We sell small aircraft to pilots who fly through video goggles in halls, gyms and gardens. We want a micro ducted quadcopter for them, sold without its battery.

1. Volume: 10,000 a year.
2. Class: 80 mm between diagonally opposite motors. At most 120 by 120 mm over everything and 55 mm high.
3. Mass: at most 40 g without the battery.
4. Battery: the two-cell, 550 mAh packs our customers own, 17 mm wide, 13 mm thick and about 30 g, with XT30 plugs. Supply is 6.4 to 8.7 V. Packs are changed without tools.
5. Performance: 4.4 N of total thrust in bursts of a second or two, and four minutes of mixed flying at a mean of 49 W.
6. Camera: our contracted digital module, 2.3 g, with a 14 by 16 mm plate and a round lens holder 9.8 mm across and 3 mm long. Pilots must be able to take it out without tools. It must look level at one nose-down angle between 20 and 30 degrees.
7. Links: 5.8 GHz video and 2.4 GHz control.
8. Knocks: spinning blades must not touch a flat wall that the craft flies into. It must survive a 2 m fall onto a hard floor with the battery in.
9. Safety: motors stay dead on USB power, and stop if the control link is lost.
10. Wear: pilots replace propellers by hand, from ordinary shop stock.
11. Cost: aim for 90 US dollars a craft, parts and assembly, without battery.
12. Our trade is small plastic mouldings and electronics assembly. Our mould tools take at most four slides, and we can't mould polycarbonate thinner than 1 mm.

## Design

**What the brief loads onto 80 mm**

Take-off mass is about 33.8 + 30 = 63.8 g, or 0.63 N. The burst thrust of 4.4 N means 1.1 N a rotor, seven times the weight in all. The loads that matter are that thrust, a fall of 0.0638 × 9.81 × 2 = 1.3 J, and the burst current.

**Rotors that leave room for the electronics**

1. *Motor places.* The motors stand on a 56.6 mm square, which gives the 80 mm diagonal. Diagonal pairs turn the same way, so speed differences alone give roll, pitch and yaw.

2. *Propeller size: 45 mm, three blades.*
   - A 51 mm propeller with the same gap and wall needs a duct 54.8 mm across. That leaves 2 × (40 - 27.4) = 25 mm between opposite ducts, too little for a 31.3 mm board at that height.
   - A 40 mm propeller on the same shaft power gives (40/45)^(2/3) = 0.92 of the thrust, or 1.02 N, and misses the target.

3. *Motor: a bought 1102 outrunner, 13,500 rpm/V.* At 7.7 A it gives 7.7 × 0.71 = 5.5 mNm. At 60,000 rpm that is 34 W, against an ideal 18.5 W for 1.1 N from an open 45 mm disc. The sagging pack gives 6.7 V and back-EMF takes 60,000 / 13,500 = 4.4 V, so 2.3 V remains to drive current. An 11,000 rpm/V winding would leave only 1.2 V across a higher resistance. There is no gearing, and the driver senses position from back-EMF, so there is no encoder.

4. *Propellers are bought.* Blades this small are about 0.6 mm thick at mid-span, and we can't mould polycarbonate below 1 mm. The 1.48 mm bore pushes onto a 1.5 mm shaft, with 3.4 mm of shaft inside the hub, and holds by friction alone.

**One moulding for ducts, arms, battery and board**

5. *Frame: one polypropylene injection moulding.* A carbon plate with four separate ducts adds pieces and screws at every corner, against the cost aim. Polycarbonate would raise a 7 g frame to 7 × 1.2 / 0.9 = 9 g. Polypropylene also bends far before it breaks.

6. *Ducts as guards.* The bore is 46.8 mm at its foot, 0.9 mm outside the circle of the tips. The wall is 1 mm and the height 8.5 mm. A lip 50.4 mm across covers the outer three quarters, so a wall meets the lip 2.7 mm before the blades. In a duct 7 mm high the lip would stop leading the blades near 60 degrees nose-down. The inner quarter stays plain to make room for the board. The tips run about 0.2 mm below the rim, but 0.9 mm is a wide gap, so I claim no thrust gain from the ducts.

7. *Struts.* Four struts of 2.1 by 1.3 mm carry each motor pad. Each takes 1.1 / 4 = 0.275 N. As a plain cantilever 18.4 mm long, with a section modulus of 0.5 mm³, it sees 10 MPa. Polypropylene yields near 30.

8. *Battery cradle.* The pack slides in lengthwise between two straps and the eight-sided band under the board. The cradle is 17.6 mm wide at its foot. At 17 mm a 17.0 mm pack would have only 0.02 mm of side play, and a moulding 0.1 mm narrow would jam it. The opening is 13.1 mm high, and a 0.8 mm ridge on each strap reduces it to 12.3 mm. A 13 mm pack therefore springs the straps by 0.7 mm and needs no rubber band. A 1.2 mm chamfer on the band leads the pack's nose in.

**One board on four rubber feet**

9. *A single board* carries flight controller, four drivers, receiver and video transmitter. Splitting it adds about 31.3² × 1.6 × 0.00185 = 2.9 g of bare laminate for each further board, plus cables fitted by hand. Cost decides for one board.

10. *Shape.* The board is 31.3 mm square and 1.6 mm thick, and stands on a corner so that its holes fall between the ducts. Its edges are hollowed to stay 0.5 mm from the duct walls. It has ten layers, signals above and power below.

11. *Mounting.* Grommets slip in through gaps at the corners and isolate the gyro. Each sits on a frame post 5 mm tall. The post stops the screw, so each grommet flange is squeezed by 0.2 mm and no more.

**A camera that pushes in and out**

12. *Open bracket, not a canopy.* A 0.8 mm shell of 16 mm radius weighs 1,600 × 0.8 × 0.0009 = 1.2 g and shuts in the hot chips. The bracket is about 0.6 g.

13. *Collar.* It is polypropylene and tilted up 25 degrees, the middle of the range asked for. The 9.7 mm bore is 0.1 mm tight on the lens holder, and 0.07 to 0.2 mm at its limits. The visor reaches 0.8 mm past the lens.

14. *Aerials.* The receiver's is a bent copper quarter wave. The video aerial leans back through a soft polyurethane holder under the rear stack screw, away from the camera.

**Current, leads and stopping**

15. Left free, full throttle would draw an estimated 34 A, or 8.5 A a motor. The drivers cap each motor at 7.7 A and the pack at 30 A. The board's transistors bear 12 A. The 0.5 milliohm shunt takes 30² × 0.0005 = 0.45 W of its 2 W.

16. Each motor's three leads are twisted, dive under a strut and rise into soldered holes in the board. A plug small enough to fit there is rated below the 7.7 A peak. The battery leads pass over the cradle's upper rail to the rear left. The camera's four wires run to the board's front right edge.

17. USB feeds only processor, gyro and receiver. Disarming or loss of link turns the drivers off, and pulling the XT30 isolates the drivers, on USB too.

**How each piece is made**

- Frame: injection moulded with four slides and 0.6 degrees of draft on its main walls.
- Camera bracket: injection moulded with the lens axis level. Two slides meet in the bore and two form the sides.
- Aerial holder: moulded in soft polyurethane, so it strips off the leaning pin that forms its eye.
- Board: etched, placed and reflowed.
- Receiver aerial: cut and bent twice.
- Foam pad: die cut from adhesive strip.
- Bought: motors, propellers, camera, video aerial, video radio chip, connectors, heat-shrink sleeves, grommets and screws.

**Assembly and service**

1. Fix each motor from below with three M1.4 × 3 screws. They pass the 1.4 mm pad and hold 1.6 mm of thread.
2. Solder the board's sockets, receiver aerial, battery lead and camera wires. Fit grommets and foam pad.
3. Lead the battery plug out over the cradle's rail, lower the board over the posts while the motor leads rise through its holes, and solder them from above.
4. Pull the video aerial through its holder, set the holder on the rear post and snap the plug on.
5. Push the camera into the bracket and set the bracket on the other three posts. Drive four 1.2 × 4 screws.
6. Check motor direction and failsafe, then press on the propellers.

A motor comes off with three screws and three soldered joints. Four screws and the motors' twelve joints free the board. Both jobs need a soldering iron.

**Check against the brief**

- Volume: moulds, a placed board and catalogue parts suit 10,000 / 365 = 27 craft a day; the hand soldering has still to be timed.
- 80 mm class: met, 56.6 × 1.414 = 80 mm.
- Size: met, 107 by 107 mm against 120 by 120, and 46 mm high at the aerial's tip against 55.
- Mass: 33.8 g estimated; to be confirmed by weighing.
- Battery: fits and changes by hand, with 0.6 mm of side play for a 17.0 mm pack; measured packs and mouldings are to confirm that this is enough. Packs much under 12.6 mm thick need a foam strip. Grip after long storage is to be tested. The board is laid out for 6.4 to 8.7 V; both ends are to be tested.
- Thrust: not yet shown. 7.7 A a motor gives 4.4 N, but the pack's cap may leave as little as 4.2 N; to be tested on a stand. If it falls short, a propeller or motor with more thrust per amp is needed.
- Flight time: 0.55 × 7.4 / 49 = 5.0 minutes to an empty pack, 4.0 at 80 per cent; to be tested.
- Camera: angle met, 25 degrees within 20 to 30; push-out force to be tested. Removal without tools is missed: pushed straight back, the camera meets the board before its lens leaves the collar, so the bracket must be unscrewed first, and the four wires are soldered. The collar must stand higher, by an amount to be worked out, so that the camera's way back clears the board, and the wires need a plug.
- Links: range to be tested.
- Wall: met only while the duct keeps its shape. The lip's edge is a 0.6 mm round, centred 2.1 mm outside the tips and 0.4 mm below their top. At 66 degrees nose-down it still leads the blades by 2.1 × 0.41 - 0.4 × 0.91 + 0.6 = 1.1 mm, and at steeper angles the visor touches first. How far the duct gives in a hit at flying speed has to be worked out and tested before release. A curtain from above can reach the blades.
- 2 m fall: to be tested.
- USB and link loss: provided for; to be tested on every craft.
- Propellers: a catalogue push-on size; pulling them off by hand is to be tested.
- Cost: not costed; part prices and assembly time must be added up against the 90 dollars before release. The single frame, the single board and catalogue motors and propellers serve it.
- Moulding limits: met, with four slides each for frame and bracket, and no polycarbonate moulded.

Points that stay open:

- The drivers' caps hold the motors to their 7.7 A peak and the XT30 to its 30 A peak. The electronics take 5 × 1.2 / 6.7 = 0.9 A of the 30, which leaves 29.1 / 4 = 7.3 A a motor, or 4.4 × 7.3 / 7.7 = 4.2 N, if the drivers are fully on. But a driver that holds a motor at 7.7 A, below the 8.5 A it would draw if left free, switches on and off and takes less than 7.7 A from the pack, so 4.4 N may remain. The thrust test must show it.
- The propeller hub sits at an estimated 25 MPa, against the 14 we allow polycarbonate for good. A looser fit would nearly vanish at speed, so propellers are wear parts. A split hub can throw its blades, so the manual has pilots look for hub cracks before every flight and change propellers after a set time on the shaft. A test of fitted hubs must set that time before release.
- The pin numbers of the video decoder, processor and radio chip must be confirmed from their makers' reference design before the board is released.

The model that follows has neither the higher collar nor the camera plug yet. Both hold up its release, and so do the thrust test and the propellers' time limit.

design.py (build123d, millimetres) builds the pieces and their assembly, and ends with product, the parts list, where each made piece names the folder of its shop programs. Its other words: bodies: what moves as one, the first standing still; joins: how the copies of a body hold; joints: a tree, each at 0 in the pose drawn; cables: drawn only; order: each copy with the way it comes from, and how far; show: about six seconds of the product at work; yearly: how many are made in a year; spec: the ratings, loads, sizes and flows of such a product; drives: what moves each axis; tools: tool points with their payload; balances: it walks, flies, swims or balances; tolerances: datums, sizes and fits that matter, by piece. Part 1 of 2:

FILE: design.py
"""80 mm ducted FPV quadcopter for two cells. The camera looks toward -y; +x is the craft's left."""

from math import asin, cos, degrees, radians, sin, sqrt, tan

from build123d import *


# Layout
WHEELBASE = 80
ARM = WHEELBASE / 2 / sqrt(2)
HOLE_SQUARE = 25.5  # the usual hole square of whoop boards, stood on a corner
POST_AT = HOLE_SQUARE / sqrt(2)
DRAFT = tan(radians(0.6))
# Rotors: side in x, side in y, way of the leads, angle of the first blade, hand (1 is anticlockwise)
ROTORS = {
    "rear right": (-1, 1, 255, 5, 1),
    "front right": (-1, -1, 105, 62, -1),
    "rear left": (1, 1, 285, 62, -1),
    "front left": (1, -1, 75, 14, 1),
}

# Frame
DUCT_BORE, DUCT_WALL, DUCT_Z, DUCT_H = 46.8, 1, 17, 8.5
DUCT_TOP = DUCT_Z + DUCT_H
LIP_D, LIP_H, LIP_ROUND = 50.4, 2, 0.6
PAD_D, PAD_T, PAD_TOP, PAD_HOLE, PAD_BLEND = 10, 1.4, 13, 3.8, 1.5
MOTOR_PCD, MOTOR_SCREW, MOTOR_SCREW_PITCH, SCREW_CLEAR = 6.6, 1.4, 0.3, 1.6  # the usual foot of 1102 motors, 3 x M1.4
STRUT_W, STRUT_T, STRUT_EDGE, STRUT_R, STRUT_FROM = 2.1, 1.3, 0.5, 40, 4.3
STRUT_Z = PAD_TOP - PAD_T / 2
STRUT_END, STRUT_BLEND, BUMP_D, BUMP_AT, BUMP_Z = 23.9, 0.8, 2.3, 23.6, 17.1
TAB_FROM, TAB_TO, TAB_T, TAB_HOLE_AT, TAB_HOLE, TAB_EYE, TAB_BLEND = 28.7, 32.6, 0.9, 30.7, 2, 5, 0.8
BAND_FLAT, BAND_SLANT, BAND_WALL, BAND_Z, BAND_TOP = 19, 16.5, 1.4, 14, 17.6  # the eight-sided band under the board
BAND_LEAD_IN = 1.2  # leads the pack's nose under the far side of the band
SHELF_AT, SHELF_D, SHELF_T = 18.9, 6.4, 0.9
BRACE_W, BRACE_FOOT, BRACE_BLEND = 1.1, 21.5, 1.2
SEAT_D, SEAT_TOP, POST_D, POST_PILOT, POST_PILOT_DEEP = 4.4, 19.1, 2.5, 1, 4.5
PACK_W, CRADLE_L, STRAP_W, STRAP_T = 17.6, 25, 3, 0.9  # takes a 17 x 13 mm two-cell pack, with 0.6 of side play
RAIL_W, RAIL_H, UPPER_RAIL_Z, UPPER_RAIL_H, CRADLE_ROUND = 1.2, 2, 10.6, 2, 1.2
GRIP_L, GRIP_H, GRIP_RAMP = 8, 0.8, 30  # a ridge on each strap springs the pack against the band
LEG_HEAD, LEG_HEAD_TOP = (2.3, 2.8), 16.6  # each leg runs on up the band's inner face

# Propeller: a catalogue 45 mm push-on propeller, thin-walled polycarbonate
PROP_D, HUB_D, HUB_H, HUB_DISH, BLADES, BLADE_EDGE, BLADE_CAMBER = 45, 4.4, 5, (3.4, 0.3), 3, 0.26, 0.04
HUB_BORE = 1.48  # 0.02 tight on the 1.5 shaft, of which full speed and a warm motor take 0.007
BLADE_SECTION = [(0.06, 0.35), (0.2, 0.7), (0.5, 1), (0.8, 0.95), (0.95, 0.55)]  # share of the chord, share of the thickness
# Radius, trailing edge (y, z), leading edge (y, z), thickness along z
BLADE = [
    (1.5, (-1.0, 1.3), (1.0, 3.6), 1.5),
    (3.5, (-2.1, 0.9), (2.0, 3.9), 1.1),
    (6.0, (-3.2, 0.7), (3.1, 4.1), 0.85),
    (9.0, (-3.8, 0.7), (3.6, 4.0), 0.7),
    (12.0, (-3.4, 1.2), (3.6, 3.7), 0.6),
    (15.0, (-2.9, 1.6), (3.4, 3.3), 0.55),
    (18.0, (-2.5, 1.9), (3.0, 3.1), 0.5),
    (20.5, (-2.2, 2.1), (2.6, 2.9), 0.45),
    (22.6, (-1.9, 2.2), (1.5, 2.8), 0.4),
]
BLADE_PLAN, TIP_ROUND = [(0, -7), (23, -1.9), (23, 1.3), (16, 7), (0, 7)], 1  # lies just outside the blade, and rounds its tip's corners

SHAFT_D, SHAFT_L, SHAFT_Z, SHAFT_CHAMFER = 1.5, 14, -1.3, 0.1
CLIP_GROOVE, GROOVE_W, CLIP_D, CLIP_T = 1.2, 0.34, 3.25, 0.3  # DIN 6799 size 1.2
SHIM_D, SHIM_T, END_FLOAT = 2.6, 0.2, 0.05
BEARING_D, BEARING_W, BEARING_INNER_RING, BEARING_OUTER_RING = 4, 2, 2.2, 3.3  # 681XZZ
BEARING_ZS, BEARING_STEP = (0.1, 4.3), 3.3
FOOT_D, FOOT_T, SCALLOP_AT, SCALLOP_D, FOOT_ROUND = 9.4, 1.8, 5.2, 4.4, 0.8
TONGUE_W, TONGUE_END, TONGUE_Z = 2.4, 6.4, 0.9
NECK_D, TUBE_D = 5.6, 5
TUBE_TOP = BEARING_ZS[1] + BEARING_W
STATOR_D, STATOR_Z, STATOR_H, TEETH = 11, 3.8, 2.2, 9
YOKE_D, TOOTH_W, SHOE_T, SLOT_MOUTH, SLOT_ROUND = 6.3, 1.2, 0.5, 0.9, 0.15  # over the epoxy
COIL_FROM, COIL_TURNS, COIL_WIRE, COIL_BUILD = 3.2, 5, 0.32, (0.35, 0.55)
BELL_D, RING_BORE, RING_Z, RING_TOP = 13.5, 12.7, 3.7, 6.5
POLES, MAGNET_BORE, MAGNET_ARC = 12, 11.3, 25
SPIGOT_Z, SPIGOT_BORE, COMB_H = STATOR_Z + STATOR_H, 11.9, 0.8  # the spigot centres the flux ring, and its comb spaces the magnets
RIM_TOP, RIM_EDGE, CONE_D, CONE_TOP, CONE_T, BOSS_D, BOSS_TOP = 7.1, 0.2, 4.4, 9, 0.75, 3.6, 9.3
NOSE_D, NOSE_H, HOLLOW_D, HOLLOW_Z = 2.1, 0.3, 7.8, 7.4
SPOKE_W, SPOKE_GAP, SLOT_FROM, WINDOW_D, WINDOW_ROUND, SPOKE_TURN = 0.65, 2.7, 2.3, 11.7, 0.55, 25
SLEEVE_FROM, SLEEVE_L, SLEEVE_T = 5.4, 2.2, 0.2
MOTOR_WIRE, WIRE_Z, WIRE_LAY = 0.8, 2.25, 12
MOTOR_SCREW_L, MOTOR_HEAD_D, MOTOR_HEAD_H = 3, 2.5, 0.8

# Board, in its own axes, which lie at 45 degrees to the craft's
BOARD, BOARD_T, BOARD_Z, BOARD_TURN, BOARD_CORNER = 31.3, 1.6, 20.8, 45, 20.3
BOARD_TOP = BOARD_Z + BOARD_T
GROMMET_HOLE, GROMMET_GAP, GROMMET_D, GROMMET_FLANGE = 3.3, 1.4, 4.6, BOARD_Z - SEAT_TOP
GROMMET_SQUEEZE = 0.2  # on each flange and on the bore
DUCT_CLEAR = 0.5  # the board's edges are hollowed to clear the ducts
STACK_TOP = BOARD_TOP + GROMMET_FLANGE
STACK_SCREW, STACK_SCREW_L, STACK_HEAD_D, STACK_HEAD_H, STACK_FLANGE, STACK_PITCH, STACK_CLEAR = 1.2, 4, 2.6, 0.9, (3.3, 0.3), 0.4, 1.4
EDGE_PAD_HOLE, EDGE_PAD_AT, EDGE_PAD_PITCH = 0.7, 10.6, 1.8  # plated half holes beside the corners
EDGE_PADS = [pad[::way] for way in (1, -1) for pad in (
    (-BOARD / 2, -EDGE_PAD_AT), (-BOARD / 2, EDGE_PAD_PITCH - EDGE_PAD_AT), (-BOARD / 2, EDGE_PAD_AT), (BOARD / 2, -EDGE_PAD_AT))]
PADS_OUT, PADS_ALONG = 13.45, 6.6
MOTOR_PADS = {  # place and turn of the holes for each motor's leads
    "rear right": (-PADS_ALONG, PADS_OUT, 0),
    "front right": (-PADS_OUT, PADS_ALONG, 90),
    "rear left": (PADS_OUT, -PADS_ALONG, 270),
    "front left": (PADS_ALONG, -PADS_OUT, 180),
}
LEAD_PITCH, LEAD_HOLE, LEAD_RISE = 1.25, 0.5, 4.9  # the leads part this far below the board; their bare ends pass the holes
SOCKET_WALL, SOCKET_FLOOR = 0.5, 1
USB_SOCKET, USB_AT = (6, 2.9, 4.25), (-9.1, -9.1, -45)  # JST BM04B-SRSS
FLASH_SOCKET, FLASH_AT = (8, 2.8, 2.2), (12.7, 5, 90)  # its mouth faces away from the duct
UFL_AT, UFL_D, UFL_H, UFL_BASE, UFL_TURN, UFL_TAIL = (11.9, -1.7), 2, 1.25, (2.6, 2.6, 0.35), 150, 4  # U.FL; its tail is turned clear of the firmware socket's mouth
UFL_TOP, COAX_Z = 2.3, 1.7
RADIO_CHIP, RADIO_AT = (7, 7, 0.9), (-5.8, -5.5)
BATTERY_PADS, BATTERY_HOLE, BATTERY_WIRE = {"red": (-3, -13.4), "black": (-6, -13.4)}, 1.4, 1.9
CAMERA_PADS, CAMERA_WIRE = {"yellow": (-13.8, -0.4), "white": (-13.8, -1.9), "black": (-13.8, -3.4), "red": (-13.8, -4.9)}, 0.8
RX_AT, RX_WIRE, RX_HOLE, RX_BEND = (6.6, 13.6), 0.45, 0.6, 0.8
RX_LIFT, RX_KNEE, RX_TIP = 3, (-11.6, -4.9, 24.6), 31.8
FOAM, FOAM_ROUND, FOAM_TURN = (6.5, 6.5, 4), 0.5, -20

# Camera and its bracket; the camera's axes: x across, y up, z along the lens, 0 at the face of its plate
TILT, CAMERA_AT = 25, (0, -1.4, 34.2)
CAMERA_W, CAMERA_H, CAMERA_ROUND, PLATE_T, SENSOR_BOARD_T, BACK_T = 14, 16, 1.3, 1.3, 0.8, 1.3
LENS_THREAD, LENS_PITCH = 8, 0.5  # M8 lens mount
HOLDER_D, HOLDER_L, LENS_D, LENS_HEAD_AT, LENS_END, GLASS_D = 9.8, 3, 9.6, 8, 11.9, 6.8
LOCK_RING_AT, LOCK_RING_L = 4.2, 1.4
CAMERA_OUTLET = (0, -4.5)
COLLAR_D, COLLAR_BORE, COLLAR_L, VISOR_L, VISOR_W = 11.7, 9.7, 11.4, 1.3, 4.6  # 0.1 tight on the lens holder, which a thumb pushes in and out
COLLAR_LIMITS = (-0.1, 0.03)  # the bore alone holds the camera, and is tight at both limits
VENT_AT, VENT_W, VENT_FROM, VENT_TO, VENT_ROUND = 3.1, 2.1, 3.6, 8.2, 0.6
LEG_T, LEG_EDGE, LEG_FOOT_D, FRONT_LEG_W, SILL_W, SIDE_LEG_W = 0.9, 0.3, 4.6, 2.3, 1.5, 3.4
KNEE, KNEE_D, HIP = (6.6, -10.4, 25.4), 2.4, (7.7, -3.9, 26.4)
STAY_TOP, STAY = (5.1, -10.4, 38.4), (1.3, 1.6)  # the two stays under the collar's mouth
# The cheek that carries the collar and flanks the camera: outlines (x, y) on levels (height at y = 0, fall toward the front)
CHEEK = [
    ((26.3, 0.08), [(8.3, -2.2), (7, -2.2), (6.6, -5), (6.1, -8), (7.5, -8), (8.2, -5)]),
    ((30.2, 0.1), [(8.2, -0.5), (6.9, -0.5), (6.1, -3.6), (5.7, -6.8), (6.9, -6.8), (8.1, -3.8)]),
    ((34.2, 0.15), [(8.1, 1.3), (6.8, 1.3), (4.4, -2.2), (3.4, -6.3), (5, -6.3), (8, -2.4)]),
]
OPENING = [(0.6, -15.8), (6, -10.1), (6.05, -9.7), (6.5, -8.2), (6.5, -7.5)]  # between the front legs, whose inner edges are sharp
CHEEK_ROUND, SILL_EDGE, CAMERA_PLAY, FOOT_HOLE = 0.35, 0.08, 0.02, 1.7

# Video aerial and battery plug
EYE_AT, EYE_D, EYE_H, EYE_BORE = (-2.7, 20.1, 24.5), 3, 1.5, 0.9
AERIAL_LEAN, AERIAL_SIDE, COAX, MAST_D, MAST_L, WHIP_D, WHIP_L, WHIP_LAP = 17, 4, 0.8, 1.1, 8.2, 1.4, 16, 2
XT30, XT30_PITCH, XT30_PIN, XT30_DEEP, XT30_WALL = (10.2, 5.2, 12.4), 5, 2, 6, 0.6  # XT30U, male
XT30_AT, XT30_TURN = (15.2, 17.3, 6.2), 11
CUP_D, CUP_L, SHRINK_L, SHRINK_T = 2.3, 2.5, 6, 0.15  # the pins' solder cups, and the sleeves over them

FLOOR = (Align.CENTER, Align.CENTER, Align.MIN)
CEILING = (Align.CENTER, Align.CENTER, Align.MAX)
CAMERA = Location(CAMERA_AT, (90 - TILT, 0, 0))
ON_BOARD = Location((0, 0, BOARD_Z), (0, 0, BOARD_TURN))
AERIAL = Location((EYE_AT[0], EYE_AT[1], EYE_AT[2]), (-AERIAL_LEAN, AERIAL_SIDE, 0))
MOTOR_XY = [(sx * ARM, sy * ARM) for sx, sy, *_ in ROTORS.values()]
POST_XY = [(0, -POST_AT), (POST_AT, 0), (0, POST_AT), (-POST_AT, 0)]


def polar(r, angle):
    return r * cos(radians(angle)), r * sin(radians(angle))


def half_section(points):
    """A closed outline of (radius, z) points, to be revolved about z."""
    with BuildSketch(Plane.XZ) as section:
        with BuildLine():
            Polyline(*points, close=True)
        make_face()
    return section.sketch


def bar(a, b, size_a, size_b, edge):
    """A round-edged bar from a to b; its sizes are (width, thickness), the width lying level."""
    way = Vector(b) - Vector(a)
    with BuildPart() as rod:
        for at, size in ((a, size_a), (b, size_b)):
            with BuildSketch(Plane(at, x_dir=way.cross(Vector(0, 0, 1)), z_dir=way)):
                RectangleRounded(*size, edge)
        loft()
    return rod.part


# ---------------------------------------------------------------- frame


def duct_wall(lipped):
    """The duct's section: with its flared lip, or plain where it passes the board."""
    bore, outside, lean = DUCT_BORE / 2, DUCT_BORE / 2 + DUCT_WALL, DRAFT * DUCT_H
    with BuildSketch(Plane.XZ) as section:
        with BuildLine():
            if lipped:
                flare, lip = (outside + lean, DUCT_TOP - LIP_H), (LIP_D / 2, DUCT_TOP - LIP_ROUND - 0.3)
                Polyline((bore + lean, DUCT_TOP - LIP_ROUND), (bore, DUCT_Z), (outside, DUCT_Z), flare)
                TangentArc(flare, lip, tangent=(0.25, 1))
                Line(lip, (LIP_D / 2, DUCT_TOP - LIP_ROUND))
                RadiusArc((LIP_D / 2, DUCT_TOP - LIP_ROUND), (LIP_D / 2 - LIP_ROUND, DUCT_TOP), -LIP_ROUND)
                Line((LIP_D / 2 - LIP_ROUND, DUCT_TOP), (bore + lean + LIP_ROUND, DUCT_TOP))
                RadiusArc((bore + lean + LIP_ROUND, DUCT_TOP), (bore + lean, DUCT_TOP - LIP_ROUND), -LIP_ROUND)
            else:
                ends = (bore + lean, DUCT_TOP - LIP_ROUND), (outside - lean, DUCT_TOP - LIP_ROUND)
                Polyline(ends[0], (bore, DUCT_Z), (outside, DUCT_Z), ends[1])
                SagittaArc(*ends, DUCT_WALL / 3)
        make_face()
    return section.sketch


def strut_arc(width, thickness, edge):
    with BuildPart() as arc:
        with BuildSketch(Plane.YZ.offset(STRUT_FROM)):
            with Locations((0, STRUT_Z)):
                RectangleRounded(width, thickness, edge)
        revolve(axis=Axis((STRUT_FROM, 0, STRUT_Z + STRUT_R), (0, -1, 0)), revolution_arc=degrees(asin((STRUT_END - STRUT_FROM) / STRUT_R)))
        fillet(arc.faces().filter_by(GeomType.PLANE).sort_by(Axis.X)[-1].edges(), edge * 0.6)
    return arc.part


def strut():
    """A strut along x that sweeps up from the motor pad, and blends into the duct."""
    with BuildSketch() as plan:
        Circle(DUCT_BORE / 2 + DUCT_WALL)
        Circle(DUCT_BORE / 2 + 0.05, mode=Mode.SUBTRACT)
        with Locations((STRUT_END, 0)):
            Rectangle(4 * STRUT_BLEND, STRUT_W - 0.1, align=(Align.MAX, Align.CENTER))
        fillet([v for v in plan.vertices() if abs(v.Y) > 0.1 and v.X > STRUT_END - 2 * STRUT_BLEND], STRUT_BLEND)
    with BuildPart() as arm:
        add(strut_arc(STRUT_W + 2 * STRUT_BLEND, STRUT_T - STRUT_EDGE, STRUT_EDGE / 2))
        extrude(plan.sketch, DUCT_TOP, mode=Mode.INTERSECT)
        add(strut_arc(STRUT_W, STRUT_T, STRUT_EDGE))
    return arm.part


def duct():
    """The rear left duct about its motor's axis, with struts and pad."""
    with BuildPart() as ring:
        revolve(duct_wall(True).rotate(Axis.Z, -90), Axis.Z, 270)
        revolve(duct_wall(False).rotate(Axis.Z, 180), Axis.Z, 90)
        with BuildSketch(Plane.XY.offset(PAD_TOP - PAD_T)) as pad:
            Circle(PAD_D / 2)
            for turn in (0, 90):
                Rectangle(PAD_D + 2 * PAD_BLEND - 0.6, STRUT_W + 0.1, rotation=turn)
            fillet([v for v in pad.vertices() if abs(Vector(v.X, v.Y).length - PAD_D / 2) < 0.01 and abs(v.Y) > 0.1], PAD_BLEND)
        extrude(amount=PAD_T)
        with PolarLocations(0, 4):
            add(strut())
        with Locations((0, 0, BUMP_Z)), PolarLocations(BUMP_AT, 2, 0, 180):
            Sphere(BUMP_D / 2, rotation=(0, 90, 0))  # the outer struts end in bumpers
        with BuildSketch(Plane.XY.offset(PAD_TOP - PAD_T)):
            Circle(PAD_HOLE / 2)
            with PolarLocations(MOTOR_PCD / 2, 6, ROTORS["rear left"][2]):
                Circle(SCREW_CLEAR / 2)
        extrude(amount=PAD_T, mode=Mode.SUBTRACT)
    return ring.part


def band_outline(inset):
    with BuildSketch() as outline:
        Rectangle(2 * (BAND_FLAT - inset), 2 * (BAND_FLAT - inset))
        Rectangle(2 * (BAND_SLANT - inset), 2 * (BAND_SLANT - inset), rotation=45, mode=Mode.INTERSECT)
    return outline.sketch


def tab_outline():
    """The rear link tab, blended into both ducts."""
    with BuildSketch() as tab:
        with Locations((0, TAB_TO)):
            Rectangle(ARM, TAB_TO - TAB_FROM + TAB_BLEND, align=(Align.CENTER, Align.MAX))
        with Locations((0, TAB_HOLE_AT)):
            Circle(TAB_EYE / 2)
        with Locations((0, TAB_FROM)):
            RectangleRounded(2 * ARM - DUCT_BORE - 2 * DUCT_WALL + 0.1, TAB_EYE, TAB_BLEND + 0.1, align=(Align.CENTER, Align.MAX), mode=Mode.SUBTRACT)
        with Locations((ARM, ARM), (-ARM, ARM)):
            Circle(DUCT_BORE / 2 + DUCT_WALL * 0.6, mode=Mode.SUBTRACT)
        fillet([v for v in tab.vertices() if abs(v.Y - TAB_TO) < 0.01 and abs(v.X) < TAB_EYE / 2], TAB_BLEND)
    return tab.sketch


def brace_outline():
    """The brace from above: a rib under the shelf, which flares where it leaves the shelf and where it meets the tab."""
    wide, start = BRACE_W + 2 * BRACE_BLEND, SHELF_AT + SHELF_D / 2 - 0.5
    with BuildSketch() as plan:
        with Locations((0, BRACE_FOOT - 0.4)):
            Rectangle(wide, TAB_HOLE_AT - BRACE_FOOT, align=(Align.CENTER, Align.MIN))
        with Locations((0, (start + TAB_FROM + 0.05) / 2)), GridLocations(wide + BRACE_W, 0, 2, 1):
            RectangleRounded(wide, TAB_FROM + 0.05 - start, BRACE_BLEND + 0.1, mode=Mode.SUBTRACT)
        with Locations((0, POST_AT)):
            Rectangle(BRACE_W, BRACE_FOOT - POST_AT, align=(Align.CENTER, Align.MIN))
    return plan.sketch


def board_mount():
    """The rear link tab, with its brace, shelf, seat and post."""
    shelf_z = BAND_TOP - 0.1 - SHELF_T
    with BuildPart() as mount:
        with BuildSketch(Plane.YZ):
            with BuildLine():
                Polyline((BAND_FLAT - 0.3, BAND_Z + 0.8), (BRACE_FOOT - 0.5, shelf_z + 0.1), (BRACE_FOOT + 0.8, shelf_z + 0.1), (TAB_FROM + 0.6, DUCT_TOP - TAB_T),
                         (TAB_FROM + 0.6, DUCT_TOP - 0.3), (TAB_FROM - 0.1, DUCT_TOP - 0.3), (BRACE_FOOT - 0.2, shelf_z + SHELF_T - 0.2),
                         (BAND_FLAT - 0.3, shelf_z + SHELF_T - 0.2), close=True)
            make_face()
        extrude(amount=SHELF_D / 2, both=True)
        extrude(brace_outline(), DUCT_TOP, mode=Mode.INTERSECT)
        with BuildSketch(Plane.XY.offset(DUCT_TOP - 0.1 - TAB_T)):
            add(tab_outline())
            with Locations((0, TAB_HOLE_AT)):
                Circle(TAB_HOLE / 2, mode=Mode.SUBTRACT)
        extrude(amount=TAB_T)
        with BuildSketch(Plane.XY.offset(shelf_z)):
            with Locations((0, SHELF_AT)):
                Circle(SHELF_D / 2)
            with Locations((0, BAND_FLAT - BAND_WALL / 2)):
                Rectangle(2 * SHELF_D, 2 * SHELF_D, align=(Align.CENTER, Align.MAX), mode=Mode.SUBTRACT)
        extrude(amount=SHELF_T)
        with Locations((0, POST_AT, shelf_z + 0.1)):
            Cylinder(SEAT_D / 2, SEAT_TOP - shelf_z - 0.1, align=FLOOR)
        with Locations((0, POST_AT, SEAT_TOP)):
            Cone(POST_D / 2, POST_D / 2 - DRAFT * (STACK_TOP - SEAT_TOP), STACK_TOP - SEAT_TOP, align=FLOOR)
        with Locations((0, POST_AT, STACK_TOP)):
            Cone(POST_PILOT / 2 - DRAFT * POST_PILOT_DEEP, POST_PILOT / 2, POST_PILOT_DEEP, align=CEILING, mode=Mode.SUBTRACT)
    return mount.part


def cradle_quarter():
    """One leg of the battery cradle, with its share of straps and rails."""
    x, y, top, rail_top = PACK_W / 2, CRADLE_L / 2, BAND_Z + 0.6, UPPER_RAIL_Z + UPPER_RAIL_H
    knee = RAIL_H + CRADLE_ROUND
    inner, outer = lambda z: x + DRAFT * z, lambda z: x + RAIL_W + DRAFT * z
    buttress = lambda z: outer(knee) + RAIL_W * (z - knee) / (rail_top - knee)
    with BuildPart() as quarter:
        with BuildSketch(Plane.XZ) as front:  # strap and leg
            Polygon((0, 0), (outer(0), 0), (outer(top), top), (inner(top), top), (inner(STRAP_T), STRAP_T), (0, STRAP_T), align=None)
            fillet(front.vertices().sort_by_distance((outer(0), 0, 0))[0], STRAP_T)
        extrude(amount=-CRADLE_L)
        with BuildSketch(Plane.YZ) as side:  # leg and lower rail
            Polygon((0, 0), (y, 0), (y + DRAFT * top, top), (y - STRAP_W + DRAFT * top, top), (y - STRAP_W, RAIL_H), (0, RAIL_H), align=None)
            fillet(side.vertices().sort_by_distance((y - STRAP_W, RAIL_H, 0))[0], CRADLE_ROUND)
        extrude(amount=PACK_W, mode=Mode.INTERSECT)
        with BuildSketch(Plane.XY.offset(-0.5)):  # the open floor
            RectangleRounded(PACK_W, CRADLE_L - 2 * STRAP_W, CRADLE_ROUND)
        extrude(amount=STRAP_T + 1, taper=-1.5, mode=Mode.SUBTRACT)
        with BuildPart():  # the leg thickens toward the band
            with BuildSketch(Plane.XZ):
                Polygon((outer(knee), knee), (buttress(top), top), (outer(top), top), align=None)
            extrude(amount=-CRADLE_L)
            with BuildSketch(Plane.YZ):
                Polygon((y - STRAP_W + 0.1, 0), (y, 0), (y + DRAFT * top, top), (y - STRAP_W + 0.1 - DRAFT * top, top), align=None)
            extrude(amount=PACK_W, mode=Mode.INTERSECT)
        with BuildSketch(Plane.XZ):  # upper rail
            Polygon(*[(edge(z) - 0.03, z) for edge, z in ((outer, UPPER_RAIL_Z), (buttress, UPPER_RAIL_Z), (buttress, rail_top), (outer, rail_top))], align=None)
        extrude(amount=STRAP_W / 2 - y)
        with BuildSketch(Plane.XY.offset(top)):  # the leg's head
            with Locations((inner(top) + 0.1, y - STRAP_W + 0.25)):
                Rectangle(*LEG_HEAD, align=Align.MIN)
            add(band_outline(BAND_WALL / 4), mode=Mode.INTERSECT)
        extrude(amount=LEG_HEAD_TOP - top, taper=1)
    return quarter.part


def band():
    with BuildPart() as ring:
        extrude(band_outline(0).moved(Pos(0, 0, BAND_Z)), BAND_TOP - BAND_Z, taper=-0.6)
        extrude(band_outline(BAND_WALL).moved(Pos(0, 0, BAND_Z)), BAND_TOP - BAND_Z, taper=0.6, mode=Mode.SUBTRACT)
        with BuildPart(mode=Mode.SUBTRACT):
            extrude(band_outline(BAND_WALL - BAND_LEAD_IN).moved(Pos(0, 0, BAND_Z)), 2 * BAND_LEAD_IN, taper=45)
            Box(PACK_W, 2 * BAND_FLAT, BAND_TOP, align=FLOOR, mode=Mode.INTERSECT)
    return ring.part


def make_frame():
    with BuildPart() as frame:
        add(cradle_quarter())
        with Locations((ARM, ARM)):
            add(duct())
        mirror(about=Plane.YZ)
        mirror(about=Plane.XZ)
        add(band())
        with BuildSketch(Plane.XY.offset(STRAP_T)):
            with GridLocations(0, CRADLE_L - STRAP_W, 1, 2):
                Rectangle(GRIP_L, STRAP_W - 0.1)
        extrude(amount=GRIP_H, taper=90 - GRIP_RAMP)
        with PolarLocations(0, 4):
            add(board_mount())
    return frame.part


# ---------------------------------------------------------------- propellers


def blade_side(row, hand, lift, edge):
    """Points across a blade, from the trailing to the leading edge: lift above its middle at mid-chord, edge at the edges."""
    r, (y0, z0), (y1, z1), _ = row
    points = []
    for t, full in ((0, 0), *BLADE_SECTION, (1, 0)):
        points.append((r, hand * (y0 + t * (y1 - y0)), z0 + t * (z1 - z0) + 4 * t * (1 - t) * BLADE_CAMBER * (y1 - y0) + full * (lift - edge) + edge))
    return points


def propeller(hand):
    sections = []
    for row in BLADE:
        upper, lower = (blade_side(row, hand, way * row[3] / 2, way * BLADE_EDGE / 2) for way in (1, -1))
        with BuildLine() as section:
            Spline(*upper)
            Line(upper[-1], lower[-1])
            Spline(*lower[::-1])
            Line(lower[0], upper[0])
        sections.append(Face(section.wire()))
    with BuildPart() as blade:
        loft(sections)
        with BuildSketch() as plan:
            Polygon(*[(x, hand * y) for x, y in BLADE_PLAN[::hand]], align=None)
            Circle(PROP_D / 2, mode=Mode.INTERSECT)
            fillet(plan.vertices().filter_by(lambda v: v.X > PROP_D / 2 - 1 and abs(v.Y) > 1), TIP_ROUND)
        extrude(amount=HUB_H, mode=Mode.INTERSECT)
    with BuildPart() as prop:
        Cone(HUB_D / 2, HUB_D / 2 - DRAFT * HUB_H, HUB_H, rotation=(0, 0, 60), align=FLOOR)
        fillet(prop.edges().group_by(Axis.Z)[-1], 0.25)
        with PolarLocations(0, BLADES):
            add(blade.part)
        with Locations((0, 0, HUB_H)):
            Cone(HUB_DISH[0] / 2 - HUB_DISH[1], HUB_DISH[0] / 2, HUB_DISH[1], align=CEILING, mode=Mode.SUBTRACT)
        Cylinder(HUB_BORE / 2, HUB_H, align=FLOOR, mode=Mode.SUBTRACT)
        chamfer([e for e in prop.edges().filter_by(GeomType.CIRCLE) if abs(e.radius - HUB_BORE / 2) < 0.01], 0.25)
    return prop.part


def make_propeller_ccw():
    return propeller(1)


def make_propeller_cw():
    return propeller(-1)


# ---------------------------------------------------------------- motor


def foot_outline():
    with BuildSketch() as foot:
        Circle(FOOT_D / 2)
        with Locations(polar(SCALLOP_AT, 120), polar(SCALLOP_AT, 240)):
            Circle(SCALLOP_D / 2, mode=Mode.SUBTRACT)
        with BuildSketch(mode=Mode.PRIVATE) as tongue:
            Rectangle(TONGUE_END + 1, TONGUE_W, align=(Align.MIN, Align.CENTER))
            Circle(TONGUE_END, mode=Mode.INTERSECT)
        add(tongue.sketch)
        fillet([v for v in foot.vertices() if abs(Vector(v.X, v.Y).length - FOOT_D / 2) < 0.01], FOOT_ROUND)
    return foot.sketch


FOOT_HOLES = [polar(MOTOR_PCD / 2, a) for a in (60, 180, 300)]
BASE_OUTSIDE = [(FOOT_D / 2 + 0.1, 0), (FOOT_D / 2 + 0.1, TONGUE_Z), (TONGUE_END, TONGUE_Z), (TONGUE_END, FOOT_T), (NECK_D / 2 - 0.3, FOOT_T),
                (NECK_D / 2 - 0.3, FOOT_T + 0.6), (NECK_D / 2, FOOT_T + 0.9), (NECK_D / 2, STATOR_Z), (TUBE_D / 2, STATOR_Z), (TUBE_D / 2, TUBE_TOP)]
BASE_INSIDE = [(BEARING_D / 2, TUBE_TOP), (BEARING_D / 2, BEARING_ZS[1]), (BEARING_STEP / 2, BEARING_ZS[1]),
               (BEARING_STEP / 2, BEARING_ZS[0] + BEARING_W), (BEARING_D / 2, BEARING_ZS[0] + BEARING_W), (BEARING_D / 2, 0)]


def make_motor_base():
    with BuildPart() as base:
        revolve(half_section(BASE_OUTSIDE + BASE_INSIDE), Axis.Z)
        extrude(foot_outline(), TUBE_TOP, mode=Mode.INTERSECT)
        with Locations(*FOOT_HOLES):
            Cylinder(MOTOR_SCREW / 2, FOOT_T, align=FLOOR, mode=Mode.SUBTRACT)
    return base.part


def stator_slot():
    """The slot between two teeth, lying along x."""
    with BuildSketch() as slot:
        Polygon((0, 0), polar(STATOR_D, -180 / TEETH), polar(STATOR_D, 180 / TEETH), align=None)
        Circle(STATOR_D / 2 - SHOE_T, mode=Mode.INTERSECT)
        Circle(YOKE_D / 2, mode=Mode.SUBTRACT)
        for way in (1, -1):
            Rectangle(2 * STATOR_D, TOOTH_W, rotation=way * 180 / TEETH, mode=Mode.SUBTRACT)
        fillet([v for v in slot.vertices() if abs(v.Y) > 0.1], SLOT_ROUND)
        with Locations((STATOR_D / 2, 0)):
            Rectangle(4 * SHOE_T, SLOT_MOUTH)
    return slot.sketch


def make_stator_stack():
    with BuildPart() as stack:
        with BuildSketch():
            Circle(STATOR_D / 2)
            Circle(TUBE_D / 2, mode=Mode.SUBTRACT)
            with PolarLocations(0, TEETH, 180 / TEETH):
                add(stator_slot(), mode=Mode.SUBTRACT)
        extrude(amount=STATOR_H)
    return stack.part


def make_coil():
    """Wound round the tooth that lies along x; it grows toward the shoe, where the slot is wider."""
    with BuildPart() as coil:
        for k in range(COIL_TURNS):
            build = COIL_BUILD[0] + (COIL_BUILD[1] - COIL_BUILD[0]) * min(k / (COIL_TURNS - 2), 1)
            with BuildPart() as turn:
                with BuildSketch(Plane.YZ.offset(COIL_FROM + k * COIL_WIRE)):
                    RectangleRounded(TOOTH_W + 2 * build, STATOR_H + 2 * build, build + 0.2)
                extrude(amount=COIL_WIRE)
                chamfer(turn.edges().filter_by(Plane.YZ), COIL_WIRE * 0.3)
        Box(STATOR_D, TOOTH_W, STATOR_H, mode=Mode.SUBTRACT)
    return coil.part


def make_bearing_outer_ring():
    with BuildPart() as ring:
        Cylinder(BEARING_D / 2, BEARING_W, align=FLOOR)
        chamfer(ring.edges().filter_by(GeomType.CIRCLE), 0.08)
        Cylinder(BEARING_INNER_RING / 2 + 0.03, BEARING_W, align=FLOOR, mode=Mode.SUBTRACT)
        with Locations((0, 0, 0), (0, 0, BEARING_W)):
            Cylinder(BEARING_OUTER_RING / 2, 0.3, mode=Mode.SUBTRACT)  # the shields lie below the rings' faces
    return ring.part


def make_bearing_inner_ring():
    with BuildPart() as ring:
        Cylinder(BEARING_INNER_RING / 2, BEARING_W, align=FLOOR)
        Cylinder(SHAFT_D / 2, BEARING_W, align=FLOOR, mode=Mode.SUBTRACT)
    return ring.part


BELL_TOP = [(SHAFT_D / 2, BOSS_TOP), (BOSS_D / 2, BOSS_TOP), (CONE_D / 2, CONE_TOP), (SPIGOT_BORE / 2, RIM_TOP), (BELL_D / 2 - RIM_EDGE, RIM_TOP),
            (BELL_D / 2, RIM_TOP - RIM_EDGE), (BELL_D / 2, RING_TOP)]
BELL_UNDER = [(RING_BORE / 2, RING_TOP), (RING_BORE / 2, SPIGOT_Z), (SPIGOT_BORE / 2, SPIGOT_Z), (SPIGOT_BORE / 2, RIM_TOP - CONE_T),
              (HOLLOW_D / 2, HOLLOW_Z), (BOSS_D / 2, HOLLOW_Z), (BOSS_D / 2, TUBE_TOP + NOSE_H), (NOSE_D / 2, TUBE_TOP + NOSE_H),
              (NOSE_D / 2, TUBE_TOP), (SHAFT_D / 2, TUBE_TOP)]


def bell_windows():
    """Three wide windows, and a slot between the two spokes of each pair."""
    with BuildSketch() as windows:
        Circle(WINDOW_D / 2)
        with PolarLocations(0, 3):
            Rectangle(BELL_D, SPOKE_GAP + 2 * SPOKE_W, align=(Align.MIN, Align.CENTER), mode=Mode.SUBTRACT)
        with PolarLocations(SLOT_FROM + BELL_D / 2, 3):
            SlotOverall(BELL_D, SPOKE_GAP)
        Circle(WINDOW_D / 2, mode=Mode.INTERSECT)
        fillet([v for v in windows.vertices() if not SLOT_FROM + 1 < Vector(v.X, v.Y).length < WINDOW_D / 2 - 0.1 and abs(v.Y) + max(-v.X, 0) > 0.1], WINDOW_ROUND)
    return windows.sketch


def pole_sector():
    with BuildSketch() as sector:
        Polygon((0, 0), polar(BELL_D, -MAGNET_ARC / 2), polar(BELL_D, MAGNET_ARC / 2), align=None)
    return sector.sketch


def make_bell():
    with BuildPart() as bell:
        revolve(half_section(BELL_TOP + BELL_UNDER), Axis.Z)
        extrude(bell_windows(), BOSS_TOP, mode=Mode.SUBTRACT)
        with BuildSketch(Plane.XY.offset(SPIGOT_Z)):
            Circle(RING_BORE / 2)
            Circle(SPIGOT_BORE / 2, mode=Mode.SUBTRACT)
            with PolarLocations(0, POLES):
                add(pole_sector(), mode=Mode.SUBTRACT)
        extrude(amount=-COMB_H)
    return bell.part


def make_flux_ring():
    with BuildPart() as ring:
        with BuildSketch():
            Circle(BELL_D / 2)
            Circle(RING_BORE / 2, mode=Mode.SUBTRACT)
        extrude(amount=RING_TOP - RING_Z)
    return ring.part


def make_magnet():
    with BuildPart() as magnet:
        with BuildSketch():
            Circle(RING_BORE / 2)
            Circle(MAGNET_BORE / 2, mode=Mode.SUBTRACT)
            add(pole_sector(), mode=Mode.INTERSECT)
        extrude(amount=STATOR_H)
    return magnet.part


SHIM_Z = BEARING_ZS[0] - END_FLOAT - SHIM_T
GROOVE_Z = SHIM_Z - CLIP_T - SHAFT_Z


def make_shaft():
    with BuildPart() as shaft:
        Cylinder(SHAFT_D / 2, SHAFT_L, align=FLOOR)
        chamfer(shaft.edges().filter_by(GeomType.CIRCLE), SHAFT_CHAMFER)
        with BuildSketch(Plane.XY.offset(GROOVE_Z)):
            Circle(SHAFT_D)
            Circle(CLIP_GROOVE / 2, mode=Mode.SUBTRACT)
        extrude(amount=GROOVE_W, mode=Mode.SUBTRACT)
    return shaft.part


def make_shim():
    with BuildPart() as shim:
        with BuildSketch():
            Circle(SHIM_D / 2)
            Circle(SHAFT_D / 2 + 0.03, mode=Mode.SUBTRACT)
        extrude(amount=SHIM_T)
    return shim.part


def make_clip():
    with BuildPart() as clip:
        with BuildSketch():
            Circle(CLIP_D / 2)
            Circle(CLIP_GROOVE / 2, mode=Mode.SUBTRACT)
            Polygon((0.3, 0.52), (0.3, -0.52), (CLIP_D / 2, -1), (CLIP_D / 2, 1), align=None, mode=Mode.SUBTRACT)
            with Locations(polar(0.7, 120), polar(0.7, 240)):
                Circle(0.4, mode=Mode.SUBTRACT)
        extrude(amount=CLIP_T)
    return clip.part


def make_lead_sleeve():
    """Shrunk over the base's tongue and the three leads that lie on it."""
    high = WIRE_Z + MOTOR_WIRE / 2 + 0.05 - TONGUE_Z
    with BuildPart() as sleeve:
        with BuildSketch(Plane.YZ.offset(SLEEVE_FROM)):
            with Locations((0, TONGUE_Z + high / 2)):
                RectangleRounded(TONGUE_W + 0.1 + 2 * SLEEVE_T, high + 2 * SLEEVE_T, 2 * SLEEVE_T)
                Rectangle(TONGUE_W + 0.1, high, mode=Mode.SUBTRACT)
        extrude(amount=SLEEVE_L)
    return sleeve.part


def cross_screw(d, length, head_d, head_h, flange=None):
    with BuildPart() as screw:
        Cylinder(head_d / 2, head_h, align=FLOOR)
        fillet(screw.edges().group_by(Axis.Z)[-1], head_h * 0.6)
        if flange:
            Cylinder(flange[0] / 2, flange[1], align=FLOOR)
        Cylinder(d / 2, length, align=CEILING)
        chamfer(screw.edges().group_by(Axis.Z)[0], d / 7)
        with BuildSketch(Plane.XZ) as wing:
            Polygon((-head_d * 0.33, head_h + 0.05), (-head_d * 0.1, head_h * 0.2), (head_d * 0.1, head_h * 0.2), (head_d * 0.33, head_h + 0.05), align=None)
        recess = extrude(amount=head_d * 0.07, both=True, mode=Mode.SUBTRACT)
        add(recess, rotation=(0, 0, 90), mode=Mode.SUBTRACT)
    return screw.part


def make_motor_screw():
    return cross_screw(MOTOR_SCREW, MOTOR_SCREW_L, MOTOR_HEAD_D, MOTOR_HEAD_H)


def make_stack_screw():
    return cross_screw(STACK_SCREW, STACK_SCREW_L, STACK_HEAD_D, STACK_HEAD_H, STACK_FLANGE)


# ---------------------------------------------------------------- board and what is on it


def lead_holes(rotor):
    u, v, turn = MOTOR_PADS[rotor]
    return [tuple((Pos(u, v) * Rot(0, 0, turn) * Pos(k * LEAD_PITCH, 0)).position)[:2] for k in (-1, 0, 1)]


def board_outline():
    with BuildSketch() as outline:
        Rectangle(BOARD, BOARD)
        Rectangle(2 * BOARD_CORNER, 2 * BOARD_CORNER, rotation=45, mode=Mode.INTERSECT)
        with PolarLocations(WHEELBASE / 2, 4):
            Circle(DUCT_BORE / 2 + DUCT_WALL + DUCT_CLEAR, mode=Mode.SUBTRACT)
        with PolarLocations(POST_AT, 4, 45):
            Circle(GROMMET_HOLE / 2, mode=Mode.SUBTRACT)
            Rectangle(GROMMET_D, GROMMET_GAP, align=(Align.MIN, Align.CENTER), mode=Mode.SUBTRACT)  # the grommet is slipped in here
    return outline.sketch


def make_board():
    with BuildPart() as board:
        with BuildSketch():
            add(board_outline())
            with Locations(*[hole for rotor in ROTORS for hole in lead_holes(rotor)]):
                Circle(LEAD_HOLE / 2, mode=Mode.SUBTRACT)
            with Locations(RX_AT):
                Circle(RX_HOLE / 2, mode=Mode.SUBTRACT)
            with Locations(*BATTERY_PADS.values()):
                Circle(BATTERY_HOLE / 2, mode=Mode.SUBTRACT)
            with Locations(*EDGE_PADS):
                Circle(EDGE_PAD_HOLE / 2, mode=Mode.SUBTRACT)
        extrude(amount=BOARD_T)
    return board.part


def make_grommet():
    with BuildPart() as grommet:
        with Locations((0, 0, -GROMMET_SQUEEZE), (0, 0, GROMMET_FLANGE + BOARD_T)):
            Cylinder(GROMMET_D / 2, GROMMET_FLANGE + GROMMET_SQUEEZE, align=FLOOR)
        fillet(grommet.edges().filter_by(GeomType.CIRCLE), 0.45)
        Cylinder(GROMMET_HOLE / 2, STACK_TOP - SEAT_TOP, align=FLOOR)
        Hole((POST_D - GROMMET_SQUEEZE) / 2)
    return grommet.part


def make_usb_socket():
    length, width, high = USB_SOCKET
    with BuildPart() as socket:
        Box(length, width, high, align=FLOOR)
        with Locations((0, 0, SOCKET_FLOOR)):
            Box(length - 2 * SOCKET_WALL, width - 2 * SOCKET_WALL, high, align=FLOOR, mode=Mode.SUBTRACT)
            with GridLocations(1, 0, 4, 1):
                Box(0.2, 0.6, high / 2, align=FLOOR)
    return socket.part


def make_flash_socket():
    length, width, high = FLASH_SOCKET
    with BuildPart() as socket:
        Box(length, width, high, align=FLOOR)
        with Locations((0, SOCKET_FLOOR, high / 2)):
            Box(length - 2 * SOCKET_WALL, width, high - 2 * SOCKET_WALL, mode=Mode.SUBTRACT)
        with Locations((0, 0, high / 2)):
            with GridLocations(1, 0, 6, 1):
                Box(0.2, width / 2, 0.4)
    return socket.part


def make_aerial_socket():
    with BuildPart() as socket:
        Box(*UFL_BASE, align=FLOOR)
        Cylinder(UFL_D / 2, UFL_H, align=FLOOR)
        with Locations((0, 0, UFL_BASE[2])):
            Cylinder(UFL_D / 2 - 0.2, UFL_H, align=FLOOR, mode=Mode.SUBTRACT)
        Cylinder(0.25, UFL_H - 0.1, align=FLOOR)
    return socket.part


def make_aerial_plug():
    with BuildPart() as plug:
        with Locations((0, 0, UFL_BASE[2])):
            Cylinder(UFL_D / 2 + 0.3, UFL_TOP - UFL_BASE[2], align=FLOOR)
        with Locations((UFL_TAIL / 2, 0, COAX_Z + 0.05)):
            Box(UFL_TAIL, COAX + 0.7, COAX + 0.3)
        chamfer(plug.edges().group_by(Axis.Z)[-1], 0.15)
        Cylinder(UFL_D / 2, UFL_H + 0.1, align=FLOOR, mode=Mode.SUBTRACT)
    return plug.part


def make_radio_chip():
    with BuildPart() as chip:
        Box(*RADIO_CHIP, align=FLOOR)
    return chip.part


def make_foam_pad():
    with BuildPart() as pad:
        with BuildSketch():
            RectangleRounded(FOAM[0], FOAM[1], FOAM_ROUND)
        extrude(amount=FOAM[2])
    return pad.part


def on_board(u, v, z=0):
    return tuple((ON_BOARD * Pos(u, v, z)).position)


RX_FOOT = on_board(*RX_AT, -0.3)
RX_PATH = [Vector(p) - Vector(RX_FOOT) for p in (RX_FOOT, on_board(*RX_AT, BOARD_T + RX_LIFT), RX_KNEE, (*RX_KNEE[:2], RX_TIP))]


def make_receiver_aerial():
    with BuildPart() as aerial:
        with BuildLine():
            FilletPolyline(*RX_PATH, radius=RX_BEND)
        with BuildSketch():
            Circle(RX_WIRE / 2)
        sweep()
    return aerial.part


EYE = Pos(0, -POST_AT, -STACK_TOP) * AERIAL


def holder_hollow():
    """Room under the eye for the cable's bend."""
    with BuildPart() as hollow:
        with Locations((EYE.position.X, EYE.position.Y - 0.6, 0)):
            Cylinder(MAST_D, EYE.position.Z, align=FLOOR)
    return hollow.part


def make_aerial_holder():
    with BuildPart() as holder:
        with BuildSketch():
            Circle(LEG_FOOT_D / 2)
            with Locations((EYE.position.X, EYE.position.Y + 0.2)):
                Circle(EYE_D / 2)
            make_hull()
        extrude(amount=LEG_T)
        with Locations((EYE.position.X, EYE.position.Y + 0.3, LEG_T / 2)):
            Cylinder(EYE_D / 2 - 0.15, EYE_H, align=FLOOR)
        fillet(holder.edges().group_by(Axis.Z)[-1], LEG_EDGE)
        with Locations(EYE):
            Cylinder(EYE_BORE / 2, 4 * EYE_H, mode=Mode.SUBTRACT)
        add(holder_hollow(), mode=Mode.SUBTRACT)
        Cylinder(STACK_CLEAR / 2, LEG_T, align=FLOOR, mode=Mode.SUBTRACT)
    return holder.part

def make_aerial_mast():
    with BuildPart() as mast:
        Cylinder(MAST_D / 2, MAST_L, align=FLOOR)
    return mast.part


def make_aerial_whip():
    with BuildPart() as whip:
        Cylinder(WHIP_D / 2, WHIP_L, align=FLOOR)
        fillet(whip.edges().group_by(Axis.Z)[-1], 0.3)
        Cylinder(MAST_D / 2, WHIP_LAP, align=FLOOR, mode=Mode.SUBTRACT)
    return whip.part


def make_battery_plug():
    width, high, length = XT30
    with BuildPart() as plug:
        with BuildSketch() as shell:
            Rectangle(width, high)
            chamfer(shell.vertices().group_by(Axis.X)[0], 1.1)  # keys the poles
            fillet(shell.vertices(), 0.7)
        extrude(amount=length)
        with BuildSketch():
            RectangleRounded(width + 0.3, high + 0.3, 0.9)
        extrude(amount=1.6)
        with BuildSketch(Plane.XY.offset(length - XT30_DEEP)):
            add(shell.sketch)
            offset(amount=-XT30_WALL)
        extrude(amount=XT30_DEEP, mode=Mode.SUBTRACT)
        with GridLocations(XT30_PITCH, 0, 2, 1):
            Cylinder(XT30_PIN / 2 + 0.3, length - XT30_DEEP, align=FLOOR, mode=Mode.SUBTRACT)
    return plug.part


def make_battery_pin():
    with BuildPart() as pin:
        Cylinder(XT30_PIN / 2, XT30[2] - 1, align=FLOOR)
        fillet(pin.edges().group_by(Axis.Z)[-1], 0.6)
        Cylinder(XT30_PIN / 2 + 0.3, XT30[2] - XT30_DEEP, align=FLOOR)
        with Locations((0, 0, XT30[2])):
            Box(0.25, XT30_PIN, XT30_DEEP - 1, align=CEILING, mode=Mode.SUBTRACT)
        Cylinder(CUP_D / 2, CUP_L, align=CEILING)
        Cylinder(BATTERY_WIRE / 2, CUP_L, align=CEILING, mode=Mode.SUBTRACT)
    return pin.part


def make_battery_sleeve():
    """Shrunk over a solder cup and down onto its wire."""
    inside = [(CUP_D / 2, 0), (CUP_D / 2, -CUP_L), (BATTERY_WIRE / 2 + 0.05, -CUP_L - 1), (BATTERY_WIRE / 2 + 0.05, -SHRINK_L)]
    with BuildPart() as sleeve:
        revolve(half_section(inside + [(r + SHRINK_T, z) for r, z in inside[::-1]]), Axis.Z)
    return sleeve.part


# ---------------------------------------------------------------- camera and bracket


def make_lens_holder():
    with BuildPart() as holder:
        with BuildSketch(Plane.XY.offset(-PLATE_T)):
            RectangleRounded(CAMERA_W, CAMERA_H, CAMERA_ROUND)
        extrude(amount=PLATE_T)
        fillet(holder.edges().group_by(Axis.Z)[-1], 0.4)
        Cylinder(HOLDER_D / 2, HOLDER_L, align=FLOOR)
        chamfer(holder.edges().group_by(Axis.Z)[-1], 0.3)
        Cylinder(LENS_THREAD / 2, 2 * HOLDER_L, mode=Mode.SUBTRACT)
    return holder.part


def make_lens_barrel():
    with BuildPart() as barrel:
        with Locations((0, 0, LENS_HEAD_AT)):
            Cylinder(LENS_D / 2, LENS_END - LENS_HEAD_AT, align=FLOOR)
        chamfer(barrel.edges().filter_by(GeomType.CIRCLE), 0.45)
        with Locations((0, 0, 0.5)):
            Cylinder(LENS_THREAD / 2, LENS_HEAD_AT, align=FLOOR)
        with BuildSketch(Plane.XY.offset(LOCK_RING_AT)):
            Circle(LENS_D / 2 - 0.1)
            with PolarLocations(LENS_D / 2, 12):
                Rectangle(0.8, 0.8, mode=Mode.SUBTRACT)
        extrude(amount=LOCK_RING_L)
        with Locations((0, 0, LENS_END)):
            Cone(GLASS_D / 2, GLASS_D / 2 + 0.4, 0.4, align=CEILING, mode=Mode.SUBTRACT)
            Cylinder(GLASS_D / 2, 1.4, align=CEILING, mode=Mode.SUBTRACT)
            Cone(0.9, 1.7, 2.6, align=CEILING, mode=Mode.SUBTRACT)
        Cylinder(0.9, LENS_END, align=FLOOR, mode=Mode.SUBTRACT)
    return barrel.part


def make_lens_glass():
    with BuildPart() as glass:
        with BuildSketch(Plane.XZ):
            with BuildLine():
                Polyline((0, 1.5), (0, 0), (GLASS_D / 2, 0), (GLASS_D / 2, 0.8))
                TangentArc((0, 1.5), (GLASS_D / 2, 0.8), tangent=(1, 0))
            make_face()
        revolve(axis=Axis.Z)
    return glass.part


def make_sensor_board():
    with BuildPart() as board:
        with BuildSketch(Plane.XY.offset(-PLATE_T - SENSOR_BOARD_T)):
            RectangleRounded(CAMERA_W, CAMERA_H, CAMERA_ROUND)
        extrude(amount=SENSOR_BOARD_T)
        with Locations((0, 0, -PLATE_T)):
            Box(6.2, 4.7, 0.7, align=FLOOR)  # image sensor
    return board.part


CAMERA_BACK = -PLATE_T - SENSOR_BOARD_T - BACK_T


def make_camera_back():
    with BuildPart() as back:
        with BuildSketch(Plane.XY.offset(CAMERA_BACK)):
            with Locations((0, -0.6)):
                RectangleRounded(CAMERA_W, CAMERA_H - 1.2, CAMERA_ROUND)
        extrude(amount=BACK_T)
        chamfer(back.edges().group_by(Axis.Z)[0], 0.3)
        with Locations((*CAMERA_OUTLET, CAMERA_BACK)):
            Box(6, 2, BACK_T, align=FLOOR, mode=Mode.SUBTRACT)  # the four wires leave here
    return back.part


def collar():
    """In the camera's axes."""
    with BuildPart() as tube:
        Cone(COLLAR_D / 2, COLLAR_D / 2 - DRAFT * (COLLAR_L + VISOR_L), COLLAR_L + VISOR_L, rotation=(0, 0, -90), align=FLOOR)
        with BuildSketch(Plane.XZ.offset(-COLLAR_D)):
            with Locations((0, COLLAR_L)):
                Rectangle(2 * COLLAR_D, 2 * VISOR_L, align=(Align.CENTER, Align.MIN))
                Trapezoid(VISOR_W + 2 * VISOR_L, VISOR_L + 0.1, 45, align=(Align.CENTER, Align.MIN), mode=Mode.SUBTRACT)
        extrude(amount=COLLAR_D, mode=Mode.SUBTRACT)
        with Locations((0, 0, COLLAR_L)):
            Box(2 * COLLAR_D, COLLAR_D, 2 * VISOR_L, align=(Align.CENTER, Align.MAX, Align.MIN), mode=Mode.SUBTRACT)
    return tube.part


def collar_bore():
    """Parallel where it grips the lens holder, drafted beyond; in the camera's axes."""
    r, end = COLLAR_BORE / 2, COLLAR_L + VISOR_L + 1
    with BuildPart() as bore:
        revolve(half_section([(0, -0.2), (r, -0.2), (r, HOLDER_L), (r + DRAFT * end, end), (0, end)]).rotate(Axis.Z, -90), Axis.Z)
    return bore.part


def collar_vents():
    """The two windows in the collar's top; in the camera's axes."""
    with BuildPart() as vents:
        with BuildSketch(Plane.XZ.offset(-2)):
            with Locations(*[(side * VENT_AT, (VENT_FROM + VENT_TO) / 2) for side in (1, -1)]):
                RectangleRounded(VENT_W, VENT_TO - VENT_FROM, VENT_ROUND)
        extrude(amount=COLLAR_D / 2, dir=(0, 1, 0))
    return vents.part


def cheek_levels():
    return [[(x, y, z + fall * y) for x, y in outline] for (z, fall), outline in CHEEK]


def camera_room(depth=CAMERA_H):
    """What the camera's plate takes on its way in, with draft; in the camera's axes."""
    with BuildPart() as room:
        with BuildSketch(Plane.XY.rotated((-0.6, 0, 0)).move(Pos(0, COLLAR_D / 2 + 0.1, 0.01))):
            Trapezoid(CAMERA_W + 2 * CAMERA_PLAY + 2 * DRAFT * 2 * CAMERA_H, 2 * CAMERA_H, 89.4, align=(Align.CENTER, Align.MAX))
        extrude(amount=-depth)
    return room.part


def leg_from(foot, end):
    """Where a leg leaves its foot."""
    middle = Vector(*foot, STACK_TOP + LEG_T / 2)
    return tuple(middle + Vector(end[0] - foot[0], end[1] - foot[1]).normalized() * (LEG_FOOT_D / 2 - 0.9))


# from, to, and the width at each end
LEGS = {
    "front leg": (leg_from(POST_XY[0], KNEE), KNEE, FRONT_LEG_W, FRONT_LEG_W),
    "sill": (KNEE, (HIP[0] + 0.1, HIP[1], HIP[2] - 0.1), SILL_W, SILL_W - 0.1),
    "side leg": (leg_from(POST_XY[1], HIP), HIP, SIDE_LEG_W - 0.4, SIDE_LEG_W),
}


def stay():
    with BuildPart() as post:
        for at, depth in ((KNEE, STAY[1]), (STAY_TOP, STAY[1] + 0.3)):
            with BuildSketch(Plane(at)) as section:
                Polygon((-STAY[0] / 2, depth / 2), (-STAY[0] / 2 + 0.2, -depth / 2), (STAY[0] / 2, -depth / 2), (STAY[0] / 2, depth / 2 - 0.1), align=None)
                fillet([v for v in section.vertices() if v.X > 0 or v.Y < 0], LEG_EDGE)
        loft()
    return post.part


def cheek():
    sections = []
    for level in cheek_levels():
        with BuildLine() as section:
            FilletPolyline(*level, radius=CHEEK_ROUND, close=True)
        sections.append(Face(section.wire()))
    with BuildPart() as wall:
        loft(sections)
    return wall.part


def opening():
    """Between the front legs; its walls lie along the mould's pull."""
    with BuildPart() as room:
        with BuildSketch(Plane.XY.offset(KNEE[2])):
            Polygon(*OPENING, *[(-x, y) for x, y in OPENING[::-1]], align=None)
        extrude(amount=3, dir=(0, sin(radians(TILT)), cos(radians(TILT))), both=True)
    return room.part


def make_camera_bracket():
    feet = [xy for xy in POST_XY if xy[1] <= 0]
    with BuildPart() as bracket:
        for name, (a, b, width_a, width_b) in LEGS.items():
            add(bar(a, b, (width_a, LEG_T - 0.1), (width_b, LEG_T), SILL_EDGE if name == "sill" else LEG_EDGE))
        with BuildPart() as knee:
            with Locations(KNEE):
                Cylinder(KNEE_D / 2, LEG_T + 0.16)
            fillet(knee.edges().filter_by(GeomType.CIRCLE), LEG_EDGE)
        mirror(about=Plane.YZ)
        with BuildPart() as foot:
            with Locations(*[(x, y, STACK_TOP) for x, y in feet]):
                Cylinder(LEG_FOOT_D / 2, LEG_T, align=FLOOR)
            fillet(foot.edges().group_by(Axis.Z)[-1], LEG_EDGE)
        add(opening(), mode=Mode.SUBTRACT)
        with BuildPart():
            add([stay(), cheek()])
            mirror(about=Plane.YZ)
        with Locations(CAMERA):
            add(collar())
            for hollow in (camera_room(), collar_bore(), collar_vents()):
                add(hollow, mode=Mode.SUBTRACT)
        with Locations(*[(x, y, STACK_TOP + LEG_T / 2) for x, y in feet]):
            Cylinder(FOOT_HOLE / 2, 3 * LEG_T, rotation=(-TILT, 0, 0), mode=Mode.SUBTRACT)  # cored along the mould's pull
    return bracket.part


# ---------------------------------------------------------------- places


def stator_at(rotor):
    sx, sy, leads, _, _ = ROTORS[rotor]
    return Location((sx * ARM, sy * ARM, PAD_TOP), (0, 0, leads))


def rotor_at(rotor):
    sx, sy, _, blade, _ = ROTORS[rotor]
    return Location((sx * ARM, sy * ARM, PAD_TOP), (0, 0, blade))


def pads_at(rotor):
    u, v, turn = MOTOR_PADS[rotor]
    return ON_BOARD * Pos(u, v) * Rot(0, 0, turn) * Rot(180, 0, 0)


BATTERY_PLUG = Pos(XT30_AT) * Rot(0, 0, XT30_TURN) * Rot(-90, 0, 0)
AERIAL_PLUG = ON_BOARD * Pos(*UFL_AT, BOARD_T) * Rot(0, 0, UFL_TURN)


# ---------------------------------------------------------------- wires

# Mid-line of the rear left motor's twisted leads, which dive under a strut; the others mirror it
LEAD_WAY = [(30.9, 17.4, 14), (29.6, 14.2, 11.9), (26, 11.3, 11.2), (21.5, 8, 11.1), (17.2, 5.6, 11.4), (14.4, 4.7, 13.4)]
BATTERY_WAYS = {
    "red": [(8.8, -6, 16.6), (12.9, -2.6, 12.8), (16.3, -0.4, 9.6), (19.6, 3.4, 7.8)],
    "black": [(6.4, -6, 16.6), (11.1, -0.2, 14.3), (14.6, 3.6, 9.4)],
}
CAMERA_WAY = [(-0.5, 2.6, 26.9), (-3.6, 3, 24.6), (-6.3, -1.5, 24.1), (-6.6, -6.5, 24)]
WIRE_COLOURS = {"red": "#e0283c", "black": "#17181b", "yellow": "#e6cf2e", "white": "#eeeeee"}
COAX_WAY = [(1.4, 6.7, 24.6), (-2.6, 10.6, 24.9), (-3.7, 14.8, 24.3), (-3.3, 17.8, 23.2)]  # over the video processor, 5 mm from the firmware socket


def point(place, *xyz):
    return (place * Pos(*xyz)).position


def heading(place, *xyz):
    return point(place, *xyz) - place.position
